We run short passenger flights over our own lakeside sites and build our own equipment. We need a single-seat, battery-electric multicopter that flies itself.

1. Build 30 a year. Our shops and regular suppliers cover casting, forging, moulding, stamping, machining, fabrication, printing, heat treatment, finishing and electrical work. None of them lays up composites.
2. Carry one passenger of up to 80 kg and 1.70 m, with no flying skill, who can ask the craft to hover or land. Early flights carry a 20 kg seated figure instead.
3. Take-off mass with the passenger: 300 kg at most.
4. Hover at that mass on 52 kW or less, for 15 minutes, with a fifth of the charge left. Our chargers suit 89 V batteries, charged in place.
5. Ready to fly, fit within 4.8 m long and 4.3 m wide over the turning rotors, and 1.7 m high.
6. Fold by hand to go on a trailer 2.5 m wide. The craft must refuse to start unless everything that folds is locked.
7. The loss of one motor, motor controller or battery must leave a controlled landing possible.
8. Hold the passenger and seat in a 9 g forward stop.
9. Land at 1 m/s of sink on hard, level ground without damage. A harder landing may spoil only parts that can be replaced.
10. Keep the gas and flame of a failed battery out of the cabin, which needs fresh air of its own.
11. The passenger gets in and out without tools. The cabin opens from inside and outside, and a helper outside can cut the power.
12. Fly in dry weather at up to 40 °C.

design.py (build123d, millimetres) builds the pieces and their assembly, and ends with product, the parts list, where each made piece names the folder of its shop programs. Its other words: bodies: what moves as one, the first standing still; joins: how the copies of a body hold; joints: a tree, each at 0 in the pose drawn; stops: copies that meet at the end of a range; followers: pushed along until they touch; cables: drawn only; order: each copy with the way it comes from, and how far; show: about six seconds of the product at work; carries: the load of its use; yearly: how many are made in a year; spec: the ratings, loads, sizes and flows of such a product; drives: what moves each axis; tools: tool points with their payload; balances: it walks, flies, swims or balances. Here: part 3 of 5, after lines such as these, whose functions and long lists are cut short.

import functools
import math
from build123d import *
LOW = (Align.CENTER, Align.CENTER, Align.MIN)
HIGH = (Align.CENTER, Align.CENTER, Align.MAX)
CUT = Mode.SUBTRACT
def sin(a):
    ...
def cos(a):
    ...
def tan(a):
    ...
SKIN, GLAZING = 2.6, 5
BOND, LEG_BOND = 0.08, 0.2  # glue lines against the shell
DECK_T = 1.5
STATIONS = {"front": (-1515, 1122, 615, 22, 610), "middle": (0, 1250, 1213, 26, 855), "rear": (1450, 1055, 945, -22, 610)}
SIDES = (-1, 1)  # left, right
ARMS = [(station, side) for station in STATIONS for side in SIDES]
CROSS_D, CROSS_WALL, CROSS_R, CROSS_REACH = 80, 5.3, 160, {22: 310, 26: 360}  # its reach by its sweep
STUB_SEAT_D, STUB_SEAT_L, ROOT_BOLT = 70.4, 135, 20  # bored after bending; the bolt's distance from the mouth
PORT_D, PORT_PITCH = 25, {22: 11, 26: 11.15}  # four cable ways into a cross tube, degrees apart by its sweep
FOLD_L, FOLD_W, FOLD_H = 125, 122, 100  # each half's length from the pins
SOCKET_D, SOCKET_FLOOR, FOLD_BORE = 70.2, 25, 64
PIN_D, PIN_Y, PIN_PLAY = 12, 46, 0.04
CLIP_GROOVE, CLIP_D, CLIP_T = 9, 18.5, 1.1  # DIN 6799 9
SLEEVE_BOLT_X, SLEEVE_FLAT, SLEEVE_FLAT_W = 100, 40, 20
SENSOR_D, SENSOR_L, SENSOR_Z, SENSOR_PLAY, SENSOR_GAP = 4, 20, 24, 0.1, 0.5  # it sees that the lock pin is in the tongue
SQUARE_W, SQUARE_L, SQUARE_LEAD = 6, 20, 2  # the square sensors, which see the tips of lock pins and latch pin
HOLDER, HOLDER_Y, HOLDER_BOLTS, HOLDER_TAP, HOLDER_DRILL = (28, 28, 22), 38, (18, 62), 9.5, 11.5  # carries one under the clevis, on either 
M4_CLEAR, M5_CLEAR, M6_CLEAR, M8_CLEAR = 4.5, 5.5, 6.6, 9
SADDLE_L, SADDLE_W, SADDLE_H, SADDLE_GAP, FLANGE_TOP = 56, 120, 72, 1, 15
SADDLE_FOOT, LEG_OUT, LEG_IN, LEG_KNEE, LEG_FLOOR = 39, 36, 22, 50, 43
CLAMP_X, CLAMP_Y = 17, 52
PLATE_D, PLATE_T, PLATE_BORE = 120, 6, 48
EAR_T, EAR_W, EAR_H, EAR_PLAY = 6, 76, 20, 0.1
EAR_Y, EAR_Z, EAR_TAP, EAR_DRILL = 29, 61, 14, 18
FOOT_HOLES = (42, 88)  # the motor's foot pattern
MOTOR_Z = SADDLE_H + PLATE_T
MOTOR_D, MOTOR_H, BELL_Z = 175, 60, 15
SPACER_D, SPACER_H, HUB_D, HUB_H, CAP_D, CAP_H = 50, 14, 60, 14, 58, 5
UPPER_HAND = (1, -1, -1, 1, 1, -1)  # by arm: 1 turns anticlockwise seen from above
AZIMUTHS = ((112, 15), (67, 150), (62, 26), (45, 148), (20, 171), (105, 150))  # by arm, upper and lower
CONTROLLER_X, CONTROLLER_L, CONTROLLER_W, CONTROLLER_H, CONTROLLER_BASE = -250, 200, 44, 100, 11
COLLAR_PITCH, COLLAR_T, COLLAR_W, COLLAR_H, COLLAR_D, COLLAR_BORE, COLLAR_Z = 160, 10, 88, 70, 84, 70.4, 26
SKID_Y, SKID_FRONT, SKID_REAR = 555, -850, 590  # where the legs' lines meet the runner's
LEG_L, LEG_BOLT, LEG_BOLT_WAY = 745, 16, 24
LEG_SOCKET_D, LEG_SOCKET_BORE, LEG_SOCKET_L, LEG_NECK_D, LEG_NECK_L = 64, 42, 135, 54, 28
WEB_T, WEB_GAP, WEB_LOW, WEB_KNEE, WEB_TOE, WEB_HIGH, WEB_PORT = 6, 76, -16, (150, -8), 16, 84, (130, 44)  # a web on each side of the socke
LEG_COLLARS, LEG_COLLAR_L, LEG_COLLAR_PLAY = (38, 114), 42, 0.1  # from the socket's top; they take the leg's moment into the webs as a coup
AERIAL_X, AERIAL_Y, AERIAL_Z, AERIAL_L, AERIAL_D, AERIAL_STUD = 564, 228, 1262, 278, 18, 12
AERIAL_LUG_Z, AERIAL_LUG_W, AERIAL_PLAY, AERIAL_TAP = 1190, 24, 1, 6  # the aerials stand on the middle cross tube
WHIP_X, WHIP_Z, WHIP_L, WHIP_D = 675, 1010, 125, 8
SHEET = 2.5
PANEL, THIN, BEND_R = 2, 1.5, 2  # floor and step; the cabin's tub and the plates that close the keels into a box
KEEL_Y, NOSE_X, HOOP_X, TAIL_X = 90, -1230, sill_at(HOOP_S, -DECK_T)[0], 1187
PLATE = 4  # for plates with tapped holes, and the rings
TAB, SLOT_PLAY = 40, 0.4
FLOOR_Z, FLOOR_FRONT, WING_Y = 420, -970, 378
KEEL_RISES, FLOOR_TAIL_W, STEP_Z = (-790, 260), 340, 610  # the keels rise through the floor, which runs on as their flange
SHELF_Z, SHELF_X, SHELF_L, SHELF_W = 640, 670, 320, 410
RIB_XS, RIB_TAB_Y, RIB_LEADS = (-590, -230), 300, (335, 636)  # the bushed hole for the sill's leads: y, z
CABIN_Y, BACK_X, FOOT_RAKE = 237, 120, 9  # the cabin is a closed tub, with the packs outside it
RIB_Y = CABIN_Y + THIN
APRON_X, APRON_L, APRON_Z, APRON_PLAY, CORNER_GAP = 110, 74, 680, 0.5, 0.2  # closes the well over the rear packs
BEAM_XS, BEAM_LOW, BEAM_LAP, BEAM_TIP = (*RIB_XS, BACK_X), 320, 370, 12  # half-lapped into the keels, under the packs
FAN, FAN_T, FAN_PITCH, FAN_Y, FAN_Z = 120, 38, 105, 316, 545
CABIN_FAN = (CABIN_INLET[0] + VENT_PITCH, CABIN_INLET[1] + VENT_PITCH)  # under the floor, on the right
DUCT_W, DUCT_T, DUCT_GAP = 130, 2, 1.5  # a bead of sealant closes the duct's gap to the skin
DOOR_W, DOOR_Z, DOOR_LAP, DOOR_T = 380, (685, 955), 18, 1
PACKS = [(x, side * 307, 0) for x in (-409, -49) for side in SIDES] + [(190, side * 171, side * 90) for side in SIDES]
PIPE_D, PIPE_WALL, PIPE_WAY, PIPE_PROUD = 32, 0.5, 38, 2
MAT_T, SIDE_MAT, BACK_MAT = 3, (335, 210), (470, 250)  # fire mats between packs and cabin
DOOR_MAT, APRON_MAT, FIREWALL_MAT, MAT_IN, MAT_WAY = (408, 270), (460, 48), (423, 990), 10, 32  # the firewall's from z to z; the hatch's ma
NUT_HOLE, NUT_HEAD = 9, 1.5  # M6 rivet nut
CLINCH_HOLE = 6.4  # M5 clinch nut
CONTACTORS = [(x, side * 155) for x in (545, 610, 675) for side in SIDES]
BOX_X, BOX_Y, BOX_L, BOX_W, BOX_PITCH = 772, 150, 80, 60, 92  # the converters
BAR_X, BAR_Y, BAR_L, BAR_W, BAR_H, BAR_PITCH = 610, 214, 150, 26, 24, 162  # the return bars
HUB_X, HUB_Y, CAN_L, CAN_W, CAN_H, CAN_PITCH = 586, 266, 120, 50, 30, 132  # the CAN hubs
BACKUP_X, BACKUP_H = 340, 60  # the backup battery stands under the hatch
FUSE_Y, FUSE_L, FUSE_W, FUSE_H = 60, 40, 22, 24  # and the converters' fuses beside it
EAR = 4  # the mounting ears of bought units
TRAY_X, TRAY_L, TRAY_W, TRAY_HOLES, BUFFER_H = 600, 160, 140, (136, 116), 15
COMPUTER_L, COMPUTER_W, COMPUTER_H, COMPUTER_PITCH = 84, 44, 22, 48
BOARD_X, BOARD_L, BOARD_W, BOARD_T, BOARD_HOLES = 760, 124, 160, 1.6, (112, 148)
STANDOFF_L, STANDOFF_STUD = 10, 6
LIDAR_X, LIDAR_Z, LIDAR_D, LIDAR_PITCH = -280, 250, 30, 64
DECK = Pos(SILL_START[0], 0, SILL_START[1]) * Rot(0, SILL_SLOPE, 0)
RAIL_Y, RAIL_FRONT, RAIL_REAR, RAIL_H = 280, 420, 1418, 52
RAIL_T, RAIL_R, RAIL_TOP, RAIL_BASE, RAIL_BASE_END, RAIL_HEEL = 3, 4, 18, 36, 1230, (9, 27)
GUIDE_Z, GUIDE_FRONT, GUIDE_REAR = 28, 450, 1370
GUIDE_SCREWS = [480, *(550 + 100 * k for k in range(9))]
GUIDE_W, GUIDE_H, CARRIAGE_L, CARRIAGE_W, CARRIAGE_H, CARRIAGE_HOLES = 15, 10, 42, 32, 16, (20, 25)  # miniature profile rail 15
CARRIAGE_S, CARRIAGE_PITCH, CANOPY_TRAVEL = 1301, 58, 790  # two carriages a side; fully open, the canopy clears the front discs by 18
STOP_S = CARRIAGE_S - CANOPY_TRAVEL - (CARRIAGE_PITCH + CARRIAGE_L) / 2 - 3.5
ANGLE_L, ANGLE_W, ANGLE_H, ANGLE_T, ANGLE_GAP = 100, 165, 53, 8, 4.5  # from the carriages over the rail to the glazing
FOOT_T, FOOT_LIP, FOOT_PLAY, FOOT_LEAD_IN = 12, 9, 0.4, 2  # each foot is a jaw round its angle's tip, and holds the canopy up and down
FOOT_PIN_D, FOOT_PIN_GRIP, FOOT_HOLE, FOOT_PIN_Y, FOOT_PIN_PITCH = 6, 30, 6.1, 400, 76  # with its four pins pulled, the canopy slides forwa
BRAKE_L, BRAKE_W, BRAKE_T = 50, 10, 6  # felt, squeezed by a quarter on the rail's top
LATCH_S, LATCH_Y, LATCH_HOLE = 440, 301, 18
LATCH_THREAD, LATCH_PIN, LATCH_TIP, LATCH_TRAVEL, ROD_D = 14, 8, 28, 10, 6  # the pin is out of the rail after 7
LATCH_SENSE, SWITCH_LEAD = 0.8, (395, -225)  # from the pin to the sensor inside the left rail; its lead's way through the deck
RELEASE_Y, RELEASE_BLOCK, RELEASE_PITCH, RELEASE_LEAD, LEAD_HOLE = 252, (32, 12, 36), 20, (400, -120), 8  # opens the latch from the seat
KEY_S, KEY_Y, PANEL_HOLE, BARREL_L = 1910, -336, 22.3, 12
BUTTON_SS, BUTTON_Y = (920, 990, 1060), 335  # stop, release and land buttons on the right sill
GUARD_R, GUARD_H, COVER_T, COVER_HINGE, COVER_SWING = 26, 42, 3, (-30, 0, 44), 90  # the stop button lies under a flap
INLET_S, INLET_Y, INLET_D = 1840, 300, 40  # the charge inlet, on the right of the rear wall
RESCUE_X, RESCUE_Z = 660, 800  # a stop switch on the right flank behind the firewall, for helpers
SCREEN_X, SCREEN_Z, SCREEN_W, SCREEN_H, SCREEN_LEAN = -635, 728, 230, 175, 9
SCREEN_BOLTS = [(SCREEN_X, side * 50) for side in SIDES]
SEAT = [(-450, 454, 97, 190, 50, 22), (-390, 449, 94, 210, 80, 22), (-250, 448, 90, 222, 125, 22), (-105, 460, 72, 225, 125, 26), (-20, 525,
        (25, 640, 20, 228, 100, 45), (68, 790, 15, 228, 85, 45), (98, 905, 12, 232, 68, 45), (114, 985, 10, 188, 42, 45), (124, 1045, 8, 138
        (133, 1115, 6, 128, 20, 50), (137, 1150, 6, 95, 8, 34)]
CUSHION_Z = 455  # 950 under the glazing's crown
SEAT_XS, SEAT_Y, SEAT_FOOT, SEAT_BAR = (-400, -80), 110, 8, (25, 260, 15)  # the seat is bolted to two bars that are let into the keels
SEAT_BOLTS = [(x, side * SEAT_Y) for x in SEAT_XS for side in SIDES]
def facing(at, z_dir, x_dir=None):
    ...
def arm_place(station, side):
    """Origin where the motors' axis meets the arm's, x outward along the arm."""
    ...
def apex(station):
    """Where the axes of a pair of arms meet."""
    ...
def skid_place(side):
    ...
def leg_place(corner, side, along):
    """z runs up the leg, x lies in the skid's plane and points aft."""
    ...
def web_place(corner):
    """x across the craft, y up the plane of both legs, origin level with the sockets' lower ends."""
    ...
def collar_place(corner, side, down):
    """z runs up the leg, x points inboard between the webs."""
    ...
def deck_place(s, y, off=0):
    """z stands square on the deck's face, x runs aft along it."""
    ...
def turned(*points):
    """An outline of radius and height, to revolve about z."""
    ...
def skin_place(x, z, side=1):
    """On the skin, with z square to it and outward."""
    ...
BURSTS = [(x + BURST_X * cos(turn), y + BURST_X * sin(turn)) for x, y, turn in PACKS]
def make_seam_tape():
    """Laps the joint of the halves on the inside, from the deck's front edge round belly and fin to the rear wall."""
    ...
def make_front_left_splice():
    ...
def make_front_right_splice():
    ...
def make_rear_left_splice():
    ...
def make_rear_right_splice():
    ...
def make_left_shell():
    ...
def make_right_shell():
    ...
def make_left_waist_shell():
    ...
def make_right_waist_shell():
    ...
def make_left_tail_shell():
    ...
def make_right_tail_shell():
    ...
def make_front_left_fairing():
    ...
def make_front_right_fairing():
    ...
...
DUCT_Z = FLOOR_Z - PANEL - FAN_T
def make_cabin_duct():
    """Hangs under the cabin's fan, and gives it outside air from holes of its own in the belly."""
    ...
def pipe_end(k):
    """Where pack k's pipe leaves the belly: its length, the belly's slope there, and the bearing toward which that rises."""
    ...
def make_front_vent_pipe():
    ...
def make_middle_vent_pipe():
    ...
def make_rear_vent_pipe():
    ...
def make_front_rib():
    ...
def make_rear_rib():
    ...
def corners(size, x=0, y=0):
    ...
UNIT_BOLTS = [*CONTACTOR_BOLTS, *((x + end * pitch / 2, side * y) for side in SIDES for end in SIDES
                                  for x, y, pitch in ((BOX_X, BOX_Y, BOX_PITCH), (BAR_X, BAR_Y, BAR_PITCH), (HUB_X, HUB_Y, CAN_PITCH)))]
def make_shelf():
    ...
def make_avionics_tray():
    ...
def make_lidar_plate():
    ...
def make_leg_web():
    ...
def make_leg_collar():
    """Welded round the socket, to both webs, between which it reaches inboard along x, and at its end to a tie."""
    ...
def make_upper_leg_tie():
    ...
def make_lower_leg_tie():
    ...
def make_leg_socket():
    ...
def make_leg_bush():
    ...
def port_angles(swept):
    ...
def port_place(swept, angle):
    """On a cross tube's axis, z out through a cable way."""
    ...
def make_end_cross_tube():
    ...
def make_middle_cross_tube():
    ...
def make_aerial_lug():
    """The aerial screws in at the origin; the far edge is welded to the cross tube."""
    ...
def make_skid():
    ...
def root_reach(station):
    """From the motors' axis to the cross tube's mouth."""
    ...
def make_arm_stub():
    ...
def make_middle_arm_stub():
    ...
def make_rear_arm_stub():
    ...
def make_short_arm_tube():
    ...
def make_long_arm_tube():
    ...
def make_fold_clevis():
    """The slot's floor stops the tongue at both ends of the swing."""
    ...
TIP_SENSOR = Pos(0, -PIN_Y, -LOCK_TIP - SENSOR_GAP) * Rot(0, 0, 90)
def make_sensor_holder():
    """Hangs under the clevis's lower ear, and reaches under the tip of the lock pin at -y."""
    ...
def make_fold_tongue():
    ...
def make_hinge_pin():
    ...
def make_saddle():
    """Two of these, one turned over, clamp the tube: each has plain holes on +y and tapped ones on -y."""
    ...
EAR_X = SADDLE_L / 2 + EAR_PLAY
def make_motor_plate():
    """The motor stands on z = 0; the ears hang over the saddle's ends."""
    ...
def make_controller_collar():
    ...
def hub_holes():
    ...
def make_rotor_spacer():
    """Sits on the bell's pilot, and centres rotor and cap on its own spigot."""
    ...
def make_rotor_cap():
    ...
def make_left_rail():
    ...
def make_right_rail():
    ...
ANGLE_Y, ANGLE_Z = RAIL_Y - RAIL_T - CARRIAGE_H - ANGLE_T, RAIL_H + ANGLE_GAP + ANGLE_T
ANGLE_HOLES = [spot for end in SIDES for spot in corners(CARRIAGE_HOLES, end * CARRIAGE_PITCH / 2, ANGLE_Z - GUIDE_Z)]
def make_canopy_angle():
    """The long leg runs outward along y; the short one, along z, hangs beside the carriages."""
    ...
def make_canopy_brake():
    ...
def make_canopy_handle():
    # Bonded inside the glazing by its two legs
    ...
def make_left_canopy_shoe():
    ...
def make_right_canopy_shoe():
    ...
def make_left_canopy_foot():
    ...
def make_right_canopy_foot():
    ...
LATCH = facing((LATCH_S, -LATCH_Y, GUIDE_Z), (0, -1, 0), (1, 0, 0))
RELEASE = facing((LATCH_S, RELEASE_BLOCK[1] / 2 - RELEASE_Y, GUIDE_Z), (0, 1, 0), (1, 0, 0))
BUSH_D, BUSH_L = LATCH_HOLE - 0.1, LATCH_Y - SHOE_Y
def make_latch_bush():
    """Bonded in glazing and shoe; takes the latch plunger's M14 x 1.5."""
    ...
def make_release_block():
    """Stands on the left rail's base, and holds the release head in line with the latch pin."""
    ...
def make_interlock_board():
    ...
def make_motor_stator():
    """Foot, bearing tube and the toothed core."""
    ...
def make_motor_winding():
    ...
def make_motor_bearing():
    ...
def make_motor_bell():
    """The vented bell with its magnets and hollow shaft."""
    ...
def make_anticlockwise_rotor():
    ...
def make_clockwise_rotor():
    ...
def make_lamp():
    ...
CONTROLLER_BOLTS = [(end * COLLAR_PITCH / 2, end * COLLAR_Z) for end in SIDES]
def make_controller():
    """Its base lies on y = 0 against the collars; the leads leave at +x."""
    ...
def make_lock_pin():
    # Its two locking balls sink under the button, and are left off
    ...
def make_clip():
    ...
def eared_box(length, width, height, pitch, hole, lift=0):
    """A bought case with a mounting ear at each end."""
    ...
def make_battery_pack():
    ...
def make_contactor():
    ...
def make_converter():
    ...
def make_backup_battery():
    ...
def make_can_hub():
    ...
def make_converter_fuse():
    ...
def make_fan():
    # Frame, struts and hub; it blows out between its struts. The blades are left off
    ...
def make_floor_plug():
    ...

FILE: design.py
def make_lock_sensor():
    with BuildPart() as sensor:
        Cylinder(SENSOR_D / 2, SENSOR_L, align=LOW)
    return sensor.part


def make_square_sensor():
    """It looks along +z at the origin; its lead leaves at +x."""
    with BuildPart() as sensor:
        with Locations((-SQUARE_W / 2, 0, 0)):
            Box(SQUARE_L, SQUARE_W, SQUARE_W, align=(Align.MIN, Align.CENTER, Align.MAX))
    return sensor.part


def make_foot_pin():
    r, grip = (FOOT_PIN_D - PIN_PLAY) / 2, FOOT_PIN_GRIP
    with BuildPart() as pin:
        add(turned((0, 18.5), (3, 18.5), (3, 15), (7.5, 15), (9, 13.5), (9, 3.5), (7.5, 2), (5, 2), (5, 0), (r, 0), (r, -grip - 6), (r - 1, -grip - 7), (0, -grip - 7)))
        revolve(axis=Axis.Z)
        with Locations(*[(end * 2.4, 0, -grip - 1.1) for end in SIDES]):
            Sphere(1.1)  # the balls sink when its button is pressed
    return pin.part


def make_vent_grommet():
    with BuildPart() as grommet:
        r, bore = PIPE_WAY / 2, PIPE_D / 2 - 0.3
        add(turned((bore, 3), (r + 5, 3), (r + 5, 0), (r, 0), (r, -PANEL), (r + 0.8, -PANEL), (r - 0.5, -PANEL - 12), (bore + 1, -PANEL - 12), (bore, -PANEL - 10)))
        revolve(axis=Axis.Z)
    return grommet.part


def fire_mat(size):
    with BuildPart() as mat:
        Box(*size, MAT_T, align=LOW)
    return mat.part


def make_side_fire_mat():
    return fire_mat(SIDE_MAT)


def make_back_fire_mat():
    return fire_mat(BACK_MAT)


def make_door_fire_mat():
    return fire_mat(DOOR_MAT)


def make_apron_fire_mat():
    return fire_mat(APRON_MAT)


def make_return_bar():
    return eared_box(BAR_L, BAR_W, BAR_H, BAR_PITCH, M4_CLEAR)


def make_lidar():
    with BuildPart() as lidar:
        add(eared_box(LIDAR_PITCH - 14, 40, 26, LIDAR_PITCH, M4_CLEAR))
        Cylinder(LIDAR_D / 2, 36, align=HIGH)
    return lidar.part


def make_flight_computer():
    with BuildPart() as computer:
        with BuildSketch():
            RectangleRounded(COMPUTER_W, COMPUTER_L, 5)
        extrude(amount=COMPUTER_H - 8)
        Box(36, 36, COMPUTER_H, align=LOW)  # the inertial unit
    return computer.part


def make_grommet():
    with BuildPart() as grommet:
        r = PORT_D / 2 - 0.05
        add(turned((r - 1, -7), (r - 0.5, -7), (r, -6), (r, 0), (r + 2, 0), (r + 2, 1.5), (r, 1.5), (r - 1, 0.5)))
        revolve(axis=Axis.Z)
    return grommet.part


def make_deck_grommet():
    with BuildPart() as grommet:
        r = LEAD_HOLE / 2
        add(turned((r - 1.5, 2), (r + 2, 2), (r + 2, 0), (r, 0), (r, -DECK_T), (r + 0.8, -DECK_T), (r - 0.5, -DECK_T - 3), (r - 1.5, -DECK_T - 3)))
        revolve(axis=Axis.Z)
    return grommet.part


def make_buffer():
    with BuildPart() as buffer:
        Cylinder(7.5, BUFFER_H, align=LOW)
        Cylinder(2, 10, align=HIGH)
        Cylinder(2, BUFFER_H + 10, align=LOW)
    return buffer.part


def make_aerial():
    r, stem = AERIAL_D / 2, AERIAL_LUG_Z - AERIAL_Z
    with BuildPart() as aerial:
        add(turned((0, stem - 8), (AERIAL_TAP / 2, stem - 8), (AERIAL_TAP / 2, stem), (AERIAL_STUD / 2, stem), (AERIAL_STUD / 2, 0), (r + 2, 0), (r + 2, 30), (r, 34),
                   (r, AERIAL_L - 3), (r - 3, AERIAL_L), (0, AERIAL_L)))
        revolve(axis=Axis.Z)
    return aerial.part


def make_whip():
    with BuildPart() as whip:
        Cylinder(AERIAL_STUD / 2, 24)
        Cylinder(AERIAL_D / 2, 2, align=LOW)
        with Locations((0, 0, 12)):
            Sphere(7)
            Cylinder(WHIP_D / 2, WHIP_L, align=LOW)
    return whip.part


def make_whip_nut():
    with BuildPart() as nut:
        with BuildSketch():
            RegularPolygon(8, 6, major_radius=False)
            Circle(AERIAL_STUD / 2, mode=CUT)
        extrude(amount=-4)
    return nut.part


def guide_section(play):
    w, n = GUIDE_W / 2 + play, 6.3 + play
    right = [(w, -play), (w, 4.5), (n, 5.8), (n, 6.8), (w, 8), (w, GUIDE_H + play)]
    with BuildSketch(Plane.YZ) as section:
        Polygon(*right, *((-y, z) for y, z in reversed(right)), align=None)
    return section.sketch


def make_guide_rail():
    with BuildPart() as rail:
        with Locations((GUIDE_FRONT, 0, 0)):
            add(extrude(guide_section(0), GUIDE_REAR - GUIDE_FRONT, dir=(1, 0, 0), mode=Mode.PRIVATE))
        with Locations(*[(s, 0, 0) for s in (STOP_S, *GUIDE_SCREWS)]):
            Hole(2)  # M4
    return rail.part


def make_carriage():
    with BuildPart() as carriage:
        with Locations((0, 0, CARRIAGE_H)):
            Box(26.7, CARRIAGE_W, 12, align=HIGH)
            with Locations(*corners(CARRIAGE_HOLES)):
                Hole(1.5, 4)  # M3
        with Locations((0, 0, 4)):
            Box(CARRIAGE_L, CARRIAGE_W - 1, 7.9, align=LOW)
        extrude(guide_section(0.05), CARRIAGE_L, both=True, mode=CUT)
    return carriage.part


def make_plunger_body():
    with BuildPart() as body:
        Cylinder(LATCH_THREAD / 2, BUSH_L, align=HIGH)
        with BuildSketch():
            RegularPolygon(7.5, 6, major_radius=False)
        extrude(amount=7)
        Hole(LATCH_PIN / 2 + 0.03)
    return body.part


def make_plunger_knob():
    with BuildPart() as knob:
        add(turned((0, -LATCH_TIP), (LATCH_PIN / 2, -LATCH_TIP), (LATCH_PIN / 2, 7.3), (7.4, 7.3), (8, 15), (12.5, 22), (12, 26), (7, 30.5), (0, 31.3)))
        revolve(axis=Axis.Z)
        with BuildSketch(Plane.XZ):
            Polygon((-3, -LATCH_TIP), (5, -LATCH_TIP), (5, 8.4 - LATCH_TIP), align=None)  # the bevel rides over the rail's end as the canopy shuts
        extrude(amount=LATCH_PIN, both=True, mode=CUT)
    return knob.part


def make_release_head():
    with BuildPart() as head:
        Cylinder(5, 22, align=HIGH)
        Cylinder(4, 26, align=LOW)
        with BuildSketch():
            RegularPolygon(6.5, 6, major_radius=False)
        extrude(amount=7)
        with Locations((0, 0, 4)):
            Hole(ROD_D / 2 + 0.03, 26)
    return head.part


def make_release_rod():
    with BuildPart() as rod:
        with Locations((0, 0, 3.5)):
            Cylinder(ROD_D / 2, 30, align=HIGH)
    return rod.part


def make_anchor_nut():
    with BuildPart() as nut:
        Cylinder(8, 1, align=LOW)
        Cylinder(4, 7, align=LOW)
        Hole(2)
    return nut.part


def panel_switch():
    with BuildPart() as switch:
        Cylinder(15, 10, align=LOW)
        Cylinder(11, BARREL_L, align=HIGH)
    return switch.part


def make_stop_button():
    with BuildPart() as button:
        add(panel_switch())
        add(turned((0, 10), (9, 10), (9, 20), (20, 20), (20, 30), (13, 38), (0, 39)))
        revolve(axis=Axis.Z)
        add(turned((14, 0), (GUARD_R, 0), (GUARD_R, GUARD_H), (GUARD_R - 3, GUARD_H), (GUARD_R - 3, 3), (14, 3)))
        revolve(axis=Axis.Z)
        with BuildSketch(Plane.XZ):  # the flap's knuckle, and the rest that it opens against
            with Locations(COVER_HINGE[::2]):
                Polygon((-5, -14), (6, -14), (6, -5), (3, -5), (3, 0), (-1, 0), (-1, 8), (-5, 8), align=None)
                Circle(3)
                Circle(1.55, mode=CUT)
        extrude(amount=4, both=True)
    return button.part


def make_stop_cover():
    with BuildPart() as cover:
        with Locations((0, 0, GUARD_H)):
            Cylinder(GUARD_R, COVER_T, align=LOW)
            with Locations((GUARD_R, 0, 0)):
                Box(12, 16, COVER_T, align=LOW)  # the lip for a finger
            with Locations(*[(COVER_HINGE[0] + 4, side * 6.2, 0) for side in SIDES]):
                Box(8, 4, COVER_T, align=LOW)
        with Locations(Pos(COVER_HINGE) * Rot(90, 0, 0)):
            Cylinder(1.5, 16)
            with Locations(*[(0, 0, side * 6.2) for side in SIDES]):
                Cylinder(3, 4)
    return cover.part


def make_release_button():
    with BuildPart() as button:
        add(panel_switch())
        Cylinder(11, 20, align=LOW)
    return button.part


def make_rescue_switch():
    with BuildPart() as switch:
        add(panel_switch())
        Box(28, 8, 18, align=LOW)
    return switch.part


def make_charge_inlet():
    with BuildPart() as inlet:
        add(turned((0, -40), (INLET_D / 2, -40), (INLET_D / 2, 0), (26, 0), (26, 4), (23, 4), (23, 18), (21, 20), (0, 20)))  # with its cap on
        revolve(axis=Axis.Z)
    return inlet.part


def make_inlet_nut():
    with BuildPart() as nut:
        Cylinder(24, 6, align=HIGH)
        Hole(INLET_D / 2)
    return nut.part


def make_key_switch():
    with BuildPart() as switch:
        add(panel_switch())
        with BuildSketch(Plane.XZ):
            with Locations((0, 32)):
                RectangleRounded(24, 20, 7)
            with Locations((0, 16)):
                Rectangle(8, 14)
        extrude(amount=1, both=True)
    return switch.part


def make_switch_contacts():
    """Ring nut and contact block, behind the panel."""
    with BuildPart() as block:
        with Locations((0, 0, -DECK_T)):
            Cylinder(14.5, 12, align=HIGH)
            with Locations((0, 0, -12)):
                Box(30, 38, 30, align=HIGH)
            Hole(11, 11.5)
    return block.part


def make_screen():
    """Its pedestal stands on the floor, between the shins; it faces aft."""
    with BuildPart() as screen:
        with BuildSketch(Plane.XY.offset(FLOOR_Z + NUT_HEAD)):
            with Locations((SCREEN_X, 0)):
                RectangleRounded(82, 124, 8)
            with Locations(*SCREEN_BOLTS):
                Circle(M6_CLEAR / 2, mode=CUT)
        extrude(amount=EAR)
        with BuildSketch(Plane.XY.offset(FLOOR_Z)):
            with Locations((SCREEN_X, 0)):
                RectangleRounded(36, 60, 8)
        extrude(amount=SCREEN_Z + 36 - FLOOR_Z)
        with Locations(Pos(SCREEN_X + 26, 0, SCREEN_Z) * Rot(0, -SCREEN_LEAN, 0)):
            with Locations(Pos(0, 0, SCREEN_H / 2) * Rot(0, 90, 0)):
                add(rounded_box(SCREEN_H, SCREEN_W, 20, 9))
                with Locations((0, 0, 10)):
                    Box(SCREEN_H - 28, SCREEN_W - 28, 2, mode=CUT)
    return screen.part


def rounded_box(length, width, height, r):
    with BuildPart() as box:
        Box(length, width, height)
        fillet(box.edges(), r)
    return box.part


def seat_section(x, z, look, half, bolster, thick):
    right = [(0.5 * half, 0.06 * bolster), (half - 44, 0.55 * bolster), (half - 18, bolster), (half, 0.6 * bolster - 0.2 * thick), (half - 32, 0.1 * bolster - 0.7 * thick), (0.45 * half, -thick)]
    flank = Edge.make_spline([(x - n * cos(look), y, z + n * sin(look)) for y, n in ((0, 0), *right, (0, -thick))], [(0, 0.5 * half, 0), (0, -0.45 * half, 0)], parameters=list(range(8)), scale=False)
    return Face(Wire([flank, Edge.make_line(flank @ 1, flank @ 0)]))


def make_seat():
    with BuildPart() as seat:
        loft([seat_section(*row) for row in SEAT])
        mirror(about=Plane.XZ)
        with Locations((-260, 0, CUSHION_Z - 11)):
            add(rounded_box(330, 290, 22, 8))
        with Locations(*[(x, y, FLOOR_Z) for x, y in SEAT_BOLTS]):
            Cylinder(20, 30, align=LOW)
            with Locations((0, 0, 100)):
                CounterBoreHole(M8_CLEAR / 2, 8, 100 - SEAT_FOOT, 100)
    return seat.part


def figure_trunk(rows):
    """A smooth body through level sections: z, front, back, half width."""
    sections = []
    for z, front, back, half in rows:
        with BuildSketch(Plane.XY.offset(z)) as section:
            with Locations(((front + back) / 2, 0)):
                RectangleRounded(back - front, 2 * half, 0.8 * min((back - front) / 2, half))
        sections.append(section.sketch)
    with BuildPart() as trunk:
        loft(sections)
    return trunk.part


def limb(a, b, r, r_end):
    a, b = Vector(a), Vector(b)
    with BuildPart() as bone:
        with Locations(facing(a, b - a)):
            Cone(r, r_end, (b - a).length, align=LOW)
    return bone.part


FIGURE_CHEST = [(730, -370, -110, 105), (790, -415, -90, 135), (860, -450, -80, 150), (915, -425, -85, 140), (945, -330, -110, 95)]
FIGURE_HEAD = [(960, -235, -70, 60), (990, -278, -30, 92), (1040, -293, -10, 106), (1090, -275, -22, 96), (1125, -230, -65, 62), (1138, -180, -110, 26)]

# shoulder, elbow, hand, hip, knee, ankle
FIGURE_JOINTS = [(-182, 186, 874), (-215, 186, 730), (-400, 135, 690), (-230, 75, 530), (-470, 90, 660), (-526, 90, 470)]


def make_figure_armour():
    # Chest and helmet of the humanoid that rides in the seat
    with BuildPart() as armour:
        add(figure_trunk(FIGURE_CHEST))
        add(figure_trunk(FIGURE_HEAD))
        add(limb((-170, 0, 930), (-160, 0, 975), 48, 44))
        add(limb((-235, 0, 1105), (-250, 0, 1175), 18, 5))
        with Locations((-300, 0, 1045)):
            Box(50, 150, 34, mode=CUT)  # visor
        with Locations(*[(FIGURE_JOINTS[0][0], side * 150, FIGURE_JOINTS[0][2]) for side in SIDES]):
            Cylinder(46, 50, rotation=(90, 0, 0), mode=CUT)
    return armour.part


def make_figure_frame():
    with BuildPart() as frame:
        add(figure_trunk([(CUSHION_Z, -340, -180, 85), (540, -355, -115, 130), (640, -345, -110, 110), (FIGURE_CHEST[0][0], -360, -115, 100)]))
        for side in SIDES:
            shoulder, elbow, hand, hip, knee, ankle = ((x, side * y, z) for x, y, z in FIGURE_JOINTS)
            for a, b, r, r_end in ((hip, knee, 52, 44), (knee, ankle, 40, 30), (elbow, hand, 26, 22), (shoulder, elbow, 29, 27)):
                add(limb(a, b, r, r_end))
            for at, r, width in ((knee, 56, 104), (hand, 36, 56), (elbow, 38, 64), (shoulder, 44, 120)):
                with Locations(at):
                    Cylinder(r, width, rotation=(90, 0, 0))
            with Locations((ankle[0] + 5, ankle[1], FLOOR_Z + 36)):
                add(rounded_box(120, 80, 68, 14))
    return frame.part


# ================================================================ fasteners
CAP_HEADS = {3: (5.5, 3, 2.5), 4: (7, 4, 3), 5: (8.5, 5, 4), 6: (10, 6, 5), 8: (13, 8, 6)}  # ISO 4762: head diameter, height, socket
WASHER_T = 0.5
BUTTON_HEADS = {4: (7.6, 2.2, 2.5), 5: (9.5, 2.75, 3)}  # ISO 7380
LOCK_NUTS = {4: (7, 3.2, 5), 6: (10, 5.2, 7), 8: (13, 6.8, 9.2)}  # ISO 10511: across flats, hexagon, height


@functools.cache
def make_screw(d, length, button=False):
    head, high, key = (BUTTON_HEADS if button else CAP_HEADS)[d]
    with BuildPart() as screw:
        Cylinder(head / 2, high, align=LOW)
        if button:
            fillet(screw.edges().group_by(Axis.Z)[-1], 0.8 * high)
        Cylinder(d / 2, length, align=HIGH)
        with BuildSketch(Plane.XY.offset(high)):
            RegularPolygon(key / 2, 6, major_radius=False)
        extrude(amount=-0.6 * high, mode=CUT)
    return screw.part


@functools.cache
def make_lock_nut(d):
    flats, hexagon, high = LOCK_NUTS[d]
    with BuildPart() as nut:
        with BuildSketch():
            RegularPolygon(flats / 2, 6, major_radius=False)
        extrude(amount=hexagon)
        Cylinder(0.46 * flats, high, align=LOW)
        Hole(d / 2)
    return nut.part


def make_rivet_nut():
    with BuildPart() as nut:
        Cylinder(6.5, NUT_HEAD, align=LOW)
        Cylinder(NUT_HOLE / 2 - 0.05, 14, align=HIGH)
        Hole(3)
    return nut.part


def make_clinch_nut():
    with BuildPart() as nut:
        Cylinder(4.35, 2, align=LOW)
        Cylinder(CLINCH_HOLE / 2, 0.9, align=HIGH)
        Hole(2.5)
    return nut.part


def make_standoff():
    with BuildPart() as standoff:
        with BuildSketch():
            RegularPolygon(2.75, 6, major_radius=False)
        extrude(amount=STANDOFF_L)
        Cylinder(1.5, STANDOFF_STUD, align=HIGH)
        with Locations((0, 0, STANDOFF_L)):
            Hole(1.5, STANDOFF_STUD)
    return standoff.part


def make_washer():
    with BuildPart() as washer:
        Cylinder(3.5, WASHER_T, align=LOW)  # ISO 7089 M3
        Hole(1.6)
    return washer.part


# ================================================================ where the copies stand
OVER = Rot(180, 0, 0)
ARM = [arm_place(*arm) for arm in ARMS]
SWING = [-side if STATIONS[station][3] > 0 else side for station, side in ARMS]  # front and middle arms fold aft, rear ones forward
FOLD = [place * Pos(-STATIONS[station][4], 0, 0) for place, (station, _) in zip(ARM, ARMS)]
INBOARD = Rot(0, 0, 180)
HINGE = [fold * Pos(0, swing * PIN_Y, FOLD_H / 2) for fold, swing in zip(FOLD, SWING)]
LOCK = [fold * Pos(0, -swing * PIN_Y, FOLD_H / 2) for fold, swing in zip(FOLD, SWING)]
TONGUE = [fold * (OVER if swing < 0 else Pos()) for fold, swing in zip(FOLD, SWING)]  # the sensor lies on the lock pin's side
SENSOR = [place * facing((0, PIN_D / 2 + SENSOR_GAP - PIN_Y, SENSOR_Z), (0, 1, 0)) for place in TONGUE]
HOLDERS = [fold * Rot(0, 0, 180 * (swing < 0)) * Pos(0, 0, -FOLD_H / 2) for fold, swing in zip(FOLD, SWING)]
ROOT = [place * Pos(-root_reach(station) - ROOT_BOLT, 0, 0) for place, (station, _) in zip(ARM, ARMS)]
DRIVE = [place * way for place in ARM for way in (Pos(), OVER)]  # upper, then lower
MOTOR = [place * Pos(0, 0, MOTOR_Z) for place in DRIVE]
BELL = [motor * Rot(0, 0, way * (azimuth - side * (90 + STATIONS[station][3])))
        for k, (station, side) in enumerate(ARMS) for motor, way, azimuth in zip(MOTOR[2 * k:], (1, -1), AZIMUTHS[k])]
HAND = [hand * way for hand in UPPER_HAND for way in (1, -1)]
ROTOR = [bell * Pos(0, 0, MOTOR_H + SPACER_H + HUB_H / 2) * (OVER if k % 2 else Pos()) for k, bell in enumerate(BELL)]
CAP = [bell * Pos(0, 0, MOTOR_H + SPACER_H + HUB_H) for bell in BELL]
CONTROLLER = [place * Pos(CONTROLLER_X, COLLAR_W / 2, 0) for place in DRIVE]
CROSS = {station: Pos(apex(station)) * Rot(0, 0, 180 * (row[3] < 0)) for station, row in STATIONS.items()}
PORTS = [CROSS[station] * port_place(abs(row[3]), angle) for station, row in STATIONS.items() for angle in port_angles(abs(row[3]))]
LEGS = [(corner, side) for corner in (SKID_FRONT, SKID_REAR) for side in SIDES]
LEG_BOLTS = [leg_place(*leg, LEG_L - LEG_BOLT) * Rot(0, 90, 0) for leg in LEGS]
LEG_RINGS = [collar_place(*leg, down) for leg in LEGS for down in LEG_COLLARS]
UPPER_TIES, LOWER_TIES = ([web_place(corner) * Pos(0, end.Y, 0) for corner in (SKID_FRONT, SKID_REAR)] for end in (UPPER_TIE, LOWER_TIE))
RAIL = [DECK * Pos(0, side * RAIL_Y, 0) for side in SIDES]
GUIDE = [DECK * facing((0, side * (RAIL_Y - RAIL_T), GUIDE_Z), (0, -side, 0), (1, 0, 0)) for side in SIDES]
ANGLE = [DECK * facing((CARRIAGE_S, side * ANGLE_Y, ANGLE_Z), (0, 0, -1), (-side, 0, 0)) for side in SIDES]
ANGLE_SCREWS = [place * facing((x, 0, z), (0, -1, 0)) for place in ANGLE for x, z in ANGLE_HOLES]
FOOT_PINS = [DECK * Pos(CARRIAGE_S + end * FOOT_PIN_PITCH / 2, side * FOOT_PIN_Y, ANGLE_Z + FOOT_T) for side in SIDES for end in SIDES]
LATCH_SENSOR = DECK * facing((LATCH_S - LATCH_PIN / 2 - LATCH_SENSE, RAIL_T + SQUARE_W / 2 - RAIL_Y, GUIDE_Z), (1, 0, 0), (0, 0, -1))
RINGS = [facing((apex(station).X - (KEEL_Y + (SHEET + PLATE) / 2) * tan(STATIONS[station][3]), side * (KEEL_Y + SHEET / 2), STATIONS[station][2] - SLOT_PLAY / 2 + 0.05), (0, side, 0), (1, 0, 0))
         for station, side in ARMS]
SWITCHES = [deck_place(KEY_S, KEY_Y), *(deck_place(s, BUTTON_Y) for s in BUTTON_SS)]
INLET = deck_place(INLET_S, INLET_Y)
RESCUE = skin_place(RESCUE_X, RESCUE_Z) * Pos(0, 0, 0.1)
FANS = [facing((RIB_XS[0], side * FAN_Y, FAN_Z), (-1, 0, 0), (0, 1, 0)) for side in SIDES]
FLOOR_FAN = Pos(*CABIN_FAN, DUCT_Z)
FLOOR_FAN_BOLTS = [FLOOR_FAN * Pos(x, y, 0) for x, y in corners((FAN_PITCH, FAN_PITCH))]
PIPES = [Pos(x, y, FLOOR_Z) * Rot(0, 0, pipe_end(k)[2]) for k, (x, y) in enumerate(BURSTS)]
SIDE_MATS = [facing((x, math.copysign(RIB_Y, y), FLOOR_Z + 5 + SIDE_MAT[1] / 2), (0, y, 0), (1, 0, 0)) for x, y, _ in PACKS[:4]]
APRON_MATS = [facing((APRON_END - BEND_ZONE - APRON_MAT[1] / 2, 0, APRON_Z - MAT_T), (0, 0, 1), (0, 1, 0)),
              facing((APRON_END, 0, APRON_FOOT + 2 + APRON_MAT[1] / 2), (1, 0, 0), (0, 1, 0))]  # under the tray, and on its back
HOOP_PORTS = [facing((HOOP_X, y, z), (-1, 0, 0)) for y, z in HOOP_WAYS]
RIB_PORTS = [facing((RIB_XS[0], side * RIB_LEADS[0], RIB_LEADS[1]), (-1, 0, 0)) for side in SIDES]
FAN_BOLTS = [place * Pos(x, y, 0) for place in FANS for x, y in corners((FAN_PITCH, FAN_PITCH))]
CLINCHES = [*(deck_place(s, y, -DECK_T - THIN) * OVER for s, y in RAIL_FEET), *(deck_place(s, y, -DECK_T - SHEET) * OVER for s, y in HOOP_BOLTS),
            *(facing((HOOP_X + SHEET, y, z), (1, 0, 0)) for y, z in DOOR_BOLTS)]
RIVET_NUTS = [*FLOOR_NUTS, *(Pos(x, y, STEP_Z) for x, y in BACKUP_BOLTS + FUSE_BOLTS)]
TRAY_Z = SHELF_Z + BUFFER_H
BOARD_Z = SHELF_Z + STANDOFF_L
WHIP = skin_place(WHIP_X, WHIP_Z, -1)
across = lambda x, side=1: facing((x + SHEET * (side < 0), 0, 0), (side, 0, 0), (0, side, 0))
keel = lambda side: facing((0, side * KEEL_Y + SHEET / 2, 0), (0, -1, 0), (1, 0, 0))

if __name__ == "__main__":
    front_keel, rear_keel, front_rib, rear_rib = make_front_keel(), make_rear_keel(), make_front_rib(), make_rear_rib()
    end_cross_tube, leg_web, leg_socket, skid = make_end_cross_tube(), make_leg_web(), make_leg_socket(), make_skid()
    upper_tie, lower_tie = make_upper_leg_tie(), make_lower_leg_tie()
    front_stub, middle_stub, rear_stub = make_arm_stub(), make_middle_arm_stub(), make_rear_arm_stub()
    short_tube, long_tube, clevis, tongue = make_short_arm_tube(), make_long_arm_tube(), make_fold_clevis(), make_fold_tongue()
    hinge_pin, clip, lock_pin, saddle, motor_plate = make_hinge_pin(), make_clip(), make_lock_pin(), make_saddle(), make_motor_plate()
    collar, controller, lamp, spacer, cap = make_controller_collar(), make_controller(), make_lamp(), make_rotor_spacer(), make_rotor_cap()
    stator, winding, bearing, bell = make_motor_stator(), make_motor_winding(), make_motor_bearing(), make_motor_bell()
    anticlockwise, clockwise = make_anticlockwise_rotor(), make_clockwise_rotor()
    pack, rivet_nut, contactor, buffer, computer, standoff = make_battery_pack(), make_rivet_nut(), make_contactor(), make_buffer(), make_flight_computer(), make_standoff()
    guide, carriage, aerial, aerial_lug, contacts = make_guide_rail(), make_carriage(), make_aerial(), make_aerial_lug(), make_switch_contacts()
    sleeve_screw, clamp_screw, ear_screw, foot_screw, rotor_screw = make_screw(6, 90), make_screw(6, 30), make_screw(6, 16), make_screw(6, 16), make_screw(6, 45)
    controller_screw, leg_screw, floor_screw, unit_screw, hatch_screw = make_screw(5, 20), make_screw(8, 65), make_screw(6, 20), make_screw(4, 8), make_screw(4, 12, True)
    board_screw, carriage_screw, deck_screw, guide_screw, stop_screw = make_screw(3, 6), make_screw(3, 12), make_screw(5, 12, True), make_screw(4, 10, True), make_screw(4, 8)
    saddle_screw, fan_screw, nut6, nut8, grommet = make_screw(6, 100), make_screw(4, 50), make_lock_nut(6), make_lock_nut(8), make_grommet()
    end_ring, middle_ring, return_bar, nut4, anchor_nut = make_end_tube_ring(), make_middle_tube_ring(), make_return_bar(), make_lock_nut(4), make_anchor_nut()
    canopy_angle, brake, washer = make_canopy_angle(), make_canopy_brake(), make_washer()
    floor_beam, leg_bush, clinch_nut, front_channel, rear_channel = make_floor_beam(), make_leg_bush(), make_clinch_nut(), make_front_rib_channel(), make_rear_rib_channel()
    converter, converter_fuse, can_hub, fan, lock_sensor, push_button = make_converter(), make_converter_fuse(), make_can_hub(), make_fan(), make_lock_sensor(), make_release_button()
    seat_bar, leg_collar, vent_grommet, side_mat, deck_grommet = make_seat_bar(), make_leg_collar(), make_vent_grommet(), make_side_fire_mat(), make_deck_grommet()
    front_pipe, middle_pipe, rear_pipe, apron_mat = make_front_vent_pipe(), make_middle_vent_pipe(), make_rear_vent_pipe(), make_apron_fire_mat()
    holder, square_sensor, foot_pin, holder_screw, seat_screw = make_sensor_holder(), make_square_sensor(), make_foot_pin(), make_screw(4, 30), make_screw(8, 25)
    assembly = Compound(children=[
        *[keel(side) * rear_keel for side in SIDES],  # Rear keel
        *[keel(side) * front_keel for side in SIDES],  # Front keel
        across(NOSE_X) * make_nose_bulkhead(),  # Nose bulkhead-1
        across(HOOP_X) * make_hoop(),  # Hoop-1
        across(TAIL_X) * make_tail_bulkhead(),  # Tail bulkhead-1
        *[across(x) * floor_beam for x in BEAM_XS],  # Floor beam
        *[Pos(x, 0, FLOOR_Z - PANEL) * seat_bar for x in SEAT_XS],  # Seat bar
        Pos(0, 0, FLOOR_Z - PANEL) * make_floor(),  # Floor-1
        Pos() * make_belly_plate(),  # Belly plate-1
        Pos() * make_console_cover(),  # Console cover-1
        Pos() * make_tail_plate(),  # Tail plate-1
        Pos() * make_spine_plate(),  # Spine plate-1
        Pos(0, 0, STEP_Z - PANEL) * make_step(),  # Step-1
        Pos() * make_left_cabin_wall(),  # Left cabin wall-1
        Pos() * make_right_cabin_wall(),  # Right cabin wall-1
        facing((FOOT[0], 0, FOOT[1]), (cos(FOOT_RAKE), 0, sin(FOOT_RAKE)), (0, 1, 0)) * make_footboard(),  # Footboard-1
        across(BACK_X) * make_cabin_back(),  # Cabin back-1
        *[place * clinch_nut for place in CLINCHES],  # Clinch nut
        *[across(RIB_XS[0], side) * front_rib for side in SIDES],  # Front rib
        *[across(RIB_XS[1], side) * rear_rib for side in SIDES],  # Rear rib
        Pos(0, 0, SHELF_Z - PLATE) * make_shelf(),  # Shelf-1
        Pos(LIDAR_X, 0, LIDAR_Z - PLATE) * make_lidar_plate(),  # Lidar plate-1
        *[CROSS[station] * end_cross_tube for station in ("front", "rear")],  # End cross tube
        CROSS["middle"] * make_middle_cross_tube(),  # Middle cross tube-1
        *[place * grommet for place in (*(port * Pos(0, 0, CROSS_D / 2) for port in PORTS), *RIB_PORTS, *HOOP_PORTS)],  # Grommet
        *[Pos(AERIAL_X, side * AERIAL_Y, AERIAL_LUG_Z - WEB_T) * Rot(0, 0, side * STATIONS["middle"][3]) * aerial_lug for side in SIDES],  # Aerial lug
        *[place * end_ring for place in RINGS[:2] + RINGS[4:]],  # End tube ring
        *[place * middle_ring for place in RINGS[2:4]],  # Middle tube ring
        *[place * Pos(0, 0, -WEB_T / 2) * leg_web for place in WEBS],  # Leg web
        *[place * Rot(90, 0, 0) * upper_tie for place in UPPER_TIES],  # Upper leg tie
        *[place * Rot(90, 0, 0) * lower_tie for place in LOWER_TIES],  # Lower leg tie
        *[leg_place(*leg, LEG_L) * leg_socket for leg in LEGS],  # Leg socket
        *[place * leg_collar for place in LEG_RINGS],  # Leg collar
        *[leg_place(*leg, LEG_L - LEG_SOCKET_L) * leg_bush for leg in LEGS],  # Leg bush
        across(NOSE_X) * make_nose_channel(),  # Nose channel-1
        across(HOOP_X) * make_hoop_channel(),  # Hoop channel-1
        across(HOOP_X) * make_crown_channel(),  # Crown channel-1
        across(TAIL_X) * make_tail_channel(),  # Tail channel-1
        *[across(RIB_XS[0], side) * front_channel for side in SIDES],  # Front rib channel
        *[across(RIB_XS[1], side) * rear_channel for side in SIDES],  # Rear rib channel
        *[place * fan for place in FANS],  # Fan
        *[place * Pos(0, 0, FAN_T) * fan_screw for place in FAN_BOLTS],  # Fan screw
        *[place * OVER * Pos(0, 0, SHEET) * nut4 for place in FAN_BOLTS],  # Fan nut
        FLOOR_FAN * Pos(0, 0, FAN_T) * OVER * fan,  # Cabin fan-1
        Pos() * make_cabin_duct(),  # Cabin duct-1
        *[place * Pos(0, 0, FAN_T + PANEL) * fan_screw for place in FLOOR_FAN_BOLTS],  # Cabin fan screw
        *[place * OVER * Pos(0, 0, DUCT_T) * nut4 for place in FLOOR_FAN_BOLTS],  # Cabin fan nut
        *[place * side_mat for place in SIDE_MATS],  # Side fire mat
        across(BACK_X + THIN) * Pos(0, FLOOR_Z + 5 + BACK_MAT[1] / 2) * make_back_fire_mat(),  # Back fire mat-1
        across(HOOP_X - MAT_T) * make_firewall_mat(),  # Firewall mat-1
        *[place * vent_grommet for place in PIPES],  # Vent grommet
        *[place * front_pipe for place in PIPES[:2]],  # Front vent pipe
        *[place * middle_pipe for place in PIPES[2:4]],  # Middle vent pipe
        *[place * rear_pipe for place in PIPES[4:]],  # Rear vent pipe
        across(HOOP_X - DOOR_T) * make_firewall_door(),  # Firewall door-1
        *[facing((HOOP_X - DOOR_T, y, z), (-1, 0, 0)) * deck_screw for y, z in DOOR_BOLTS],  # Door screw
        across(HOOP_X - DOOR_T - MAT_T) * Pos(0, sum(DOOR_Z) / 2) * make_door_fire_mat(),  # Door fire mat-1
        Pos() * make_left_shell(),  # Left shell-1
        Pos() * make_right_shell(),  # Right shell-1
        Pos() * make_left_waist_shell(),  # Left waist shell-1
        Pos() * make_right_waist_shell(),  # Right waist shell-1
        Pos() * make_left_tail_shell(),  # Left tail shell-1
        Pos() * make_right_tail_shell(),  # Right tail shell-1
        Pos() * make_front_left_splice(),  # Front left splice-1
        Pos() * make_front_right_splice(),  # Front right splice-1
        Pos() * make_rear_left_splice(),  # Rear left splice-1
        Pos() * make_rear_right_splice(),  # Rear right splice-1
        Pos() * make_seam_tape(),  # Seam tape-1
        RESCUE * make_rescue_switch(),  # Rescue switch-1
        RESCUE * Pos(0, 0, DECK_T - SKIN - 0.4) * contacts,  # Rescue contacts-1
        Pos() * make_front_left_fairing(),  # Front left fairing-1
        Pos() * make_front_right_fairing(),  # Front right fairing-1
        Pos() * make_middle_left_fairing(),  # Middle left fairing-1
        Pos() * make_middle_right_fairing(),  # Middle right fairing-1
        Pos() * make_rear_left_fairing(),  # Rear left fairing-1
        Pos() * make_rear_right_fairing(),  # Rear right fairing-1
        Pos() * make_front_left_leg_fairing(),  # Front left leg fairing-1
        Pos() * make_front_right_leg_fairing(),  # Front right leg fairing-1
        Pos() * make_rear_left_leg_fairing(),  # Rear left leg fairing-1
        Pos() * make_rear_right_leg_fairing(),  # Rear right leg fairing-1
        *[skid_place(side) * skid for side in SIDES],  # Skid
        *[place * Pos(0, 0, LEG_NECK_D / 2) * leg_screw for place in LEG_BOLTS],  # Leg bolt
        *[place * OVER * Pos(0, 0, LEG_NECK_D / 2) * nut8 for place in LEG_BOLTS],  # Leg nut
        *[Pos(AERIAL_X, side * AERIAL_Y, AERIAL_Z) * aerial for side in SIDES],  # Aerial
        WHIP * Pos(0, 0, BOND) * make_whip(),  # Whip aerial-1
        WHIP * Pos(0, 0, -SKIN - 0.15) * make_whip_nut(),  # Whip nut-1
        *[place * rivet_nut for place in RIVET_NUTS],  # Rivet nut
        *[pack_place(*place) * pack for place in PACKS],  # Battery pack
        *[place * Pos(0, 0, NUT_HEAD + EAR) * floor_screw for place in PACK_BOLTS],  # Pack screw
        *[Pos(x, y, SHELF_Z) * Rot(0, 0, 90) * contactor for x, y in CONTACTORS],  # Contactor
        *[Pos(BOX_X, side * BOX_Y, SHELF_Z) * converter for side in SIDES],  # Converter
        *[Pos(BACKUP_X, side * FUSE_Y, STEP_Z) * converter_fuse for side in SIDES],  # Converter fuse
        *[Pos(x, y, STEP_Z + NUT_HEAD + EAR) * floor_screw for x, y in FUSE_BOLTS],  # Fuse screw
        *[Pos(HUB_X, side * HUB_Y, SHELF_Z) * can_hub for side in SIDES],  # CAN hub
        Pos(BACKUP_X, 0, STEP_Z) * make_backup_battery(),  # Backup battery-1
        *[Pos(x, y, STEP_Z + NUT_HEAD + EAR) * floor_screw for x, y in BACKUP_BOLTS],  # Backup screw
        *[Pos(BAR_X, side * BAR_Y, SHELF_Z) * return_bar for side in SIDES],  # Return bar
        *[Pos(x, y, SHELF_Z + EAR) * unit_screw for x, y in UNIT_BOLTS],  # Shelf screw
        *[Pos(x, y, SHELF_Z) * buffer for x, y in corners(TRAY_HOLES, TRAY_X)],  # Tray damper
        Pos(TRAY_X, 0, TRAY_Z) * make_avionics_tray(),  # Avionics tray-1
        *[Pos(x, y, TRAY_Z + SHEET) * nut4 for x, y in corners(TRAY_HOLES, TRAY_X)],  # Tray nut
        *[Pos(TRAY_X + k * COMPUTER_PITCH, 0, TRAY_Z + SHEET) * computer for k in (-1, 0, 1)],  # Flight computer
        *[Pos(x, y, SHELF_Z) * standoff for x, y in corners(BOARD_HOLES, BOARD_X)],  # Standoff
        Pos(BOARD_X, 0, BOARD_Z) * make_interlock_board(),  # Interlock board-1
        *[Pos(x, y, BOARD_Z + BOARD_T) * board_screw for x, y in corners(BOARD_HOLES, BOARD_X)],  # Board screw
        Pos(LIDAR_X, 0, LIDAR_Z) * Rot(0, 0, 90) * make_lidar(),  # Lidar-1
        *[Pos(LIDAR_X, end * LIDAR_PITCH / 2, LIDAR_Z + EAR) * unit_screw for end in SIDES],  # Lidar screw
        Pos(LIDAR_X, 0, FLOOR_Z) * make_floor_plug(),  # Floor plug-1
        Pos() * make_deck(),  # Deck-1
        *[deck_place(*lead) * deck_grommet for lead in (RELEASE_LEAD, SWITCH_LEAD)],  # Deck grommet
        Pos() * make_well_apron(),  # Well apron-1
        *[place * apron_mat for place in APRON_MATS],  # Apron fire mat
        *[deck_place(s, y, -DECK_T) * OVER * anchor_nut for s, y in HATCH_BOLTS],  # Anchor nut
        Pos() * make_hatch(),  # Hatch-1
        Pos() * make_hatch_fire_mat(),  # Hatch fire mat-1
        *[deck_place(s, y, DECK_T) * hatch_screw for s, y in HATCH_BOLTS],  # Hatch screw
        Pos() * make_seal(),  # Canopy seal-1
        Pos() * make_sill_seal(),  # Sill seal-1
        LATCH_SENSOR * square_sensor,  # Canopy switch-1
        RAIL[0] * make_left_rail(),  # Left rail-1
        RAIL[1] * make_right_rail(),  # Right rail-1
        *[place * guide for place in GUIDE],  # Guide rail
        *[place * Pos(CARRIAGE_S + end * CARRIAGE_PITCH / 2, 0, 0) * carriage for place in GUIDE for end in SIDES],  # Carriage
        *[place * Pos(s, 0, -RAIL_T) * OVER * guide_screw for place in GUIDE for s in GUIDE_SCREWS],  # Guide screw
        *[place * Pos(STOP_S, 0, GUIDE_H) * stop_screw for place in GUIDE],  # Stop screw
        Pos() * make_screen(),  # Screen-1
        *[Pos(x, y, FLOOR_Z + NUT_HEAD + EAR) * floor_screw for x, y in SCREEN_BOLTS],  # Screen screw
        *[place * deck_screw for place in (*(deck_place(s, y, RAIL_T) for s, y in RAIL_FEET), *(deck_place(s, y, 0.07) for s, y in HOOP_BOLTS))],  # Deck screw
        INLET * Pos(0, 0, 0.5) * make_charge_inlet(),  # Charge inlet-1
        INLET * Pos(0, 0, -DECK_T) * make_inlet_nut(),  # Inlet nut-1
        SWITCHES[0] * make_key_switch(),  # Key switch-1
        SWITCHES[0] * contacts,  # Key contacts-1
        SWITCHES[1] * make_stop_button(),  # Stop button-1
        SWITCHES[1] * make_stop_cover(),  # Stop cover-1
        SWITCHES[1] * contacts,  # Stop contacts-1
        SWITCHES[2] * push_button,  # Release button-1
        SWITCHES[2] * contacts,  # Release nut-1
        SWITCHES[3] * push_button,  # Land button-1
        SWITCHES[3] * contacts,  # Land contacts-1
        deck_place(LATCH_S, -RELEASE_Y, RAIL_T) * make_release_block(),  # Release block-1
        *[deck_place(s, y, -DECK_T) * OVER * deck_screw for s, y in RELEASE_BOLTS],  # Release screw
        DECK * RELEASE * make_release_head(),  # Release head-1
        DECK * RELEASE * make_release_rod(),  # Release rod-1
        Pos() * make_seat(),  # Seat-1
        *[Pos(x, y, FLOOR_Z + SEAT_FOOT) * seat_screw for x, y in SEAT_BOLTS],  # Seat screw
        Pos() * make_figure_frame(),  # Figure frame-1
        Pos() * make_figure_armour(),  # Figure armour-1
        DECK * make_canopy(),  # Canopy-1
        DECK * make_left_canopy_foot(),  # Left canopy foot-1
        DECK * make_right_canopy_foot(),  # Right canopy foot-1
        DECK * make_left_canopy_shoe(),  # Left canopy shoe-1

        DECK * make_right_canopy_shoe(),  # Right canopy shoe-1
        DECK * make_canopy_handle(),  # Canopy handle-1
        *[place * foot_pin for place in FOOT_PINS],  # Canopy pin
        *[place * canopy_angle for place in ANGLE],  # Canopy angle
        *[place * Pos(0, RAIL_Y - RAIL_TOP + BRAKE_W / 2 + 1 - ANGLE_Y, ANGLE_T) * brake for place in ANGLE],  # Canopy brake
        *[place * washer for place in ANGLE_SCREWS],  # Carriage washer
        *[place * Pos(0, 0, WASHER_T) * carriage_screw for place in ANGLE_SCREWS],  # Carriage screw
        DECK * LATCH * make_latch_bush(),  # Latch bush-1
        DECK * LATCH * make_plunger_body(),  # Latch body-1
        DECK * LATCH * make_plunger_knob(),  # Latch knob-1
        *[fold * INBOARD * Pos(SOCKET_FLOOR, 0, 0) * front_stub for fold in FOLD[:2]],  # Arm stub
        *[fold * INBOARD * Pos(SOCKET_FLOOR, 0, 0) * middle_stub for fold in FOLD[2:4]],  # Middle arm stub
        *[fold * INBOARD * Pos(SOCKET_FLOOR, 0, 0) * rear_stub for fold in FOLD[4:]],  # Rear arm stub
        *[place * Pos(0, 0, CROSS_D / 2) * sleeve_screw for place in ROOT],  # Root bolt
        *[place * OVER * Pos(0, 0, CROSS_D / 2) * nut6 for place in ROOT],  # Root nut
        *[fold * INBOARD * clevis for fold in FOLD],  # Fold clevis
        *[place * tongue for place in TONGUE],  # Fold tongue
        *[place * lock_sensor for place in SENSOR],  # Lock sensor
        *[place * holder for place in HOLDERS],  # Sensor holder
        *[place * TIP_SENSOR * square_sensor for place in HOLDERS],  # Tip sensor
        *[place * Pos(x, y, -HOLDER[2]) * OVER * holder_screw for place in HOLDERS for x, y in corners(HOLDER_BOLTS)[::2]],  # Holder screw
        *[place * hinge_pin for place in HINGE],  # Hinge pin
        *[place * Pos(0, 0, -FOLD_H - CLIP_T - 0.15) * clip for place in HINGE],  # Hinge clip
        *[place * lock_pin for place in LOCK],  # Lock pin
        *[fold * Pos(SOCKET_FLOOR, 0, 0) * short_tube for fold in FOLD[:2] + FOLD[4:]],  # Short arm tube
        *[fold * Pos(SOCKET_FLOOR, 0, 0) * long_tube for fold in FOLD[2:4]],  # Long arm tube
        *[fold * Pos(end * SLEEVE_BOLT_X, 0, SLEEVE_FLAT) * sleeve_screw for fold in FOLD for end in SIDES],  # Sleeve bolt
        *[fold * OVER * Pos(end * SLEEVE_BOLT_X, 0, SLEEVE_FLAT) * nut6 for fold in FOLD for end in SIDES],  # Sleeve nut
        *[place * facing((CONTROLLER_X + end * COLLAR_PITCH / 2, 0, 0), (end, 0, 0), (0, end, 0)) * collar for place in ARM for end in SIDES],  # Controller collar
        *[place * controller for place in CONTROLLER],  # Controller
        *[place * lamp for place in CONTROLLER[:4]],  # Red lamp
        *[place * lamp for place in CONTROLLER[4:8]],  # Blue lamp
        *[place * lamp for place in CONTROLLER[8:]],  # Green lamp
        *[place * facing((x, CONTROLLER_BASE, z), (0, 1, 0)) * controller_screw for place in CONTROLLER for x, z in CONTROLLER_BOLTS],  # Controller screw
        *[place * saddle for place in DRIVE],  # Saddle
        *[place * Pos(end * CLAMP_X, CLAMP_Y, FLANGE_TOP) * clamp_screw for place in DRIVE for end in SIDES],  # Clamp screw
        *[place * Pos(0, 0, LEG_FLOOR) * saddle_screw for place in ARM],  # Saddle bolt
        *[place * OVER * Pos(0, 0, LEG_FLOOR) * nut6 for place in ARM],  # Saddle nut
        *[place * motor_plate for place in MOTOR],  # Motor plate
        *[place * facing((end * (EAR_X + EAR_T), side * EAR_Y, EAR_Z), (end, 0, 0)) * ear_screw for place in DRIVE for end in SIDES for side in SIDES],  # Ear screw
        *[place * Pos(x, y, -PLATE_T) * OVER * foot_screw for place in MOTOR for x, y in corners(FOOT_HOLES)],  # Motor screw
        *[place * stator for place in MOTOR],  # Motor stator
        *[place * winding for place in MOTOR],  # Motor winding
        *[place * Pos(0, 0, z) * bearing for place in MOTOR for z in (6, 34)],  # Motor bearing
        *[place * bell for place in BELL],  # Motor bell
        *[place * Pos(0, 0, MOTOR_H) * spacer for place in BELL],  # Rotor spacer
        *[place * anticlockwise for place, hand in zip(ROTOR, HAND) if hand > 0],  # Anticlockwise rotor
        *[place * clockwise for place, hand in zip(ROTOR, HAND) if hand < 0],  # Clockwise rotor
        *[place * cap for place in CAP],  # Rotor cap
        *[place * Pos(x, y, CAP_H) * rotor_screw for place in CAP for x, y in hub_holes()],  # Rotor screw
    ])


# ================================================================ product
def xyz(v):
    return [round(c, 4) for c in Vector(v)]


def point(place, x=0, y=0, z=0):
    return xyz((place * Pos(x, y, z)).position)


def way(place, x=0, y=0, z=0):
    return xyz(((place * Pos(x, y, z)).position - place.position).normalized())


def copies(name, k, each=1):
    """The copies of a piece that belong to arm, drive or side k."""
    return [f"{name}-{k * each + n + 1}" for n in range(each)]


def every(name, count):
    return copies(name, 0, count)


def put(names, come_from=None, travel=None, **more):
    return {"put": names, **({"from": xyz(come_from), "travel": travel} if come_from else {}), **more}


def made(name, material, finish, **more):
    return {name: {"folder": name.lower().replace(" ", "_"), "material": material, "finish": finish, **more}}


def bought(name, sold_as, material=None, finish=None, grams=None, **more):
    return {name: {"bought": sold_as, **{k: v for k, v in dict(material=material, finish=finish, grams=grams).items() if v}, **more}}


def tapped(d, pitch, spots, z0, z1, male=False):
    return [{"male": male, "d": d, "pitch": pitch, "from": [x, y, z0], "to": [x, y, z1]} for x, y in spots]


UP, DOWN, FORE, AFT = (0, 0, 1), (0, 0, -1), (-1, 0, 0), (1, 0, 0)
ARM_NAMES = [f"{station} {'left' if side < 0 else 'right'}" for station, side in ARMS]
DRIVE_NAMES = [f"{arm} {level}" for arm in ARM_NAMES for level in ("upper", "lower")]
TUBES = [*every("Short arm tube", 2), *every("Long arm tube", 2), *copies("Short arm tube", 1, 2)]
CROSS_TUBES = [name for name in ("End cross tube-1", "Middle cross tube-1", "End cross tube-2") for _ in SIDES]
LAMPS = [lamp for colour in ("Red", "Blue", "Green") for lamp in every(f"{colour} lamp", 4)]
STUBS = [stub for name in ("Arm stub", "Middle arm stub", "Rear arm stub") for stub in every(name, 2)]
ROTORS = [f"{'Anticlockwise' if hand > 0 else 'Clockwise'} rotor-{HAND[:k + 1].count(hand)}" for k, hand in enumerate(HAND)]
FAIRINGS = [f"{name.capitalize()} fairing" for name in ARM_NAMES]
LEG_COVERS = [f"{end} {side} leg fairing" for end in ("Front", "Rear") for side in ("left", "right")]
SHOES = ("Left canopy shoe-1", "Right canopy shoe-1")
RING_NAMES = [*every("End tube ring", 2), *every("Middle tube ring", 2), *copies("End tube ring", 1, 2)]
RAILS, FEET = ("Left rail-1", "Right rail-1"), ("Left canopy foot-1", "Right canopy foot-1")
PANELS = [[f"{side} {part}shell" for part in ("", "waist ", "tail ")] for side in ("Left", "Right")]
SHELLS = [[f"{panel}-1" for panel in half] for half in PANELS]
SPLICE_TAPES = [[f"{end} {side} splice" for end in ("Front", "Rear")] for side in ("left", "right")]
PIPE_KINDS = [f"{place} vent pipe" for place in ("Front", "Middle", "Rear")]
PIPE_NAMES = [pipe for kind in PIPE_KINDS for pipe in every(kind, 2)]
HOOP_GROMMETS = every("Grommet", len(PORTS + RIB_PORTS + HOOP_PORTS))[len(PORTS + RIB_PORTS):]
FRAME_SHEETS = ("Rear keel", "Front keel", "Nose bulkhead", "Hoop", "Tail bulkhead", "Floor", "Front rib", "Rear rib", "Shelf", "Lidar plate", "Aerial lug", "Avionics tray",
                "Floor beam", "Belly plate", "Console cover", "Tail plate", "Spine plate", "Step", "Left cabin wall", "Right cabin wall", "Footboard", "Cabin back", "Firewall door")
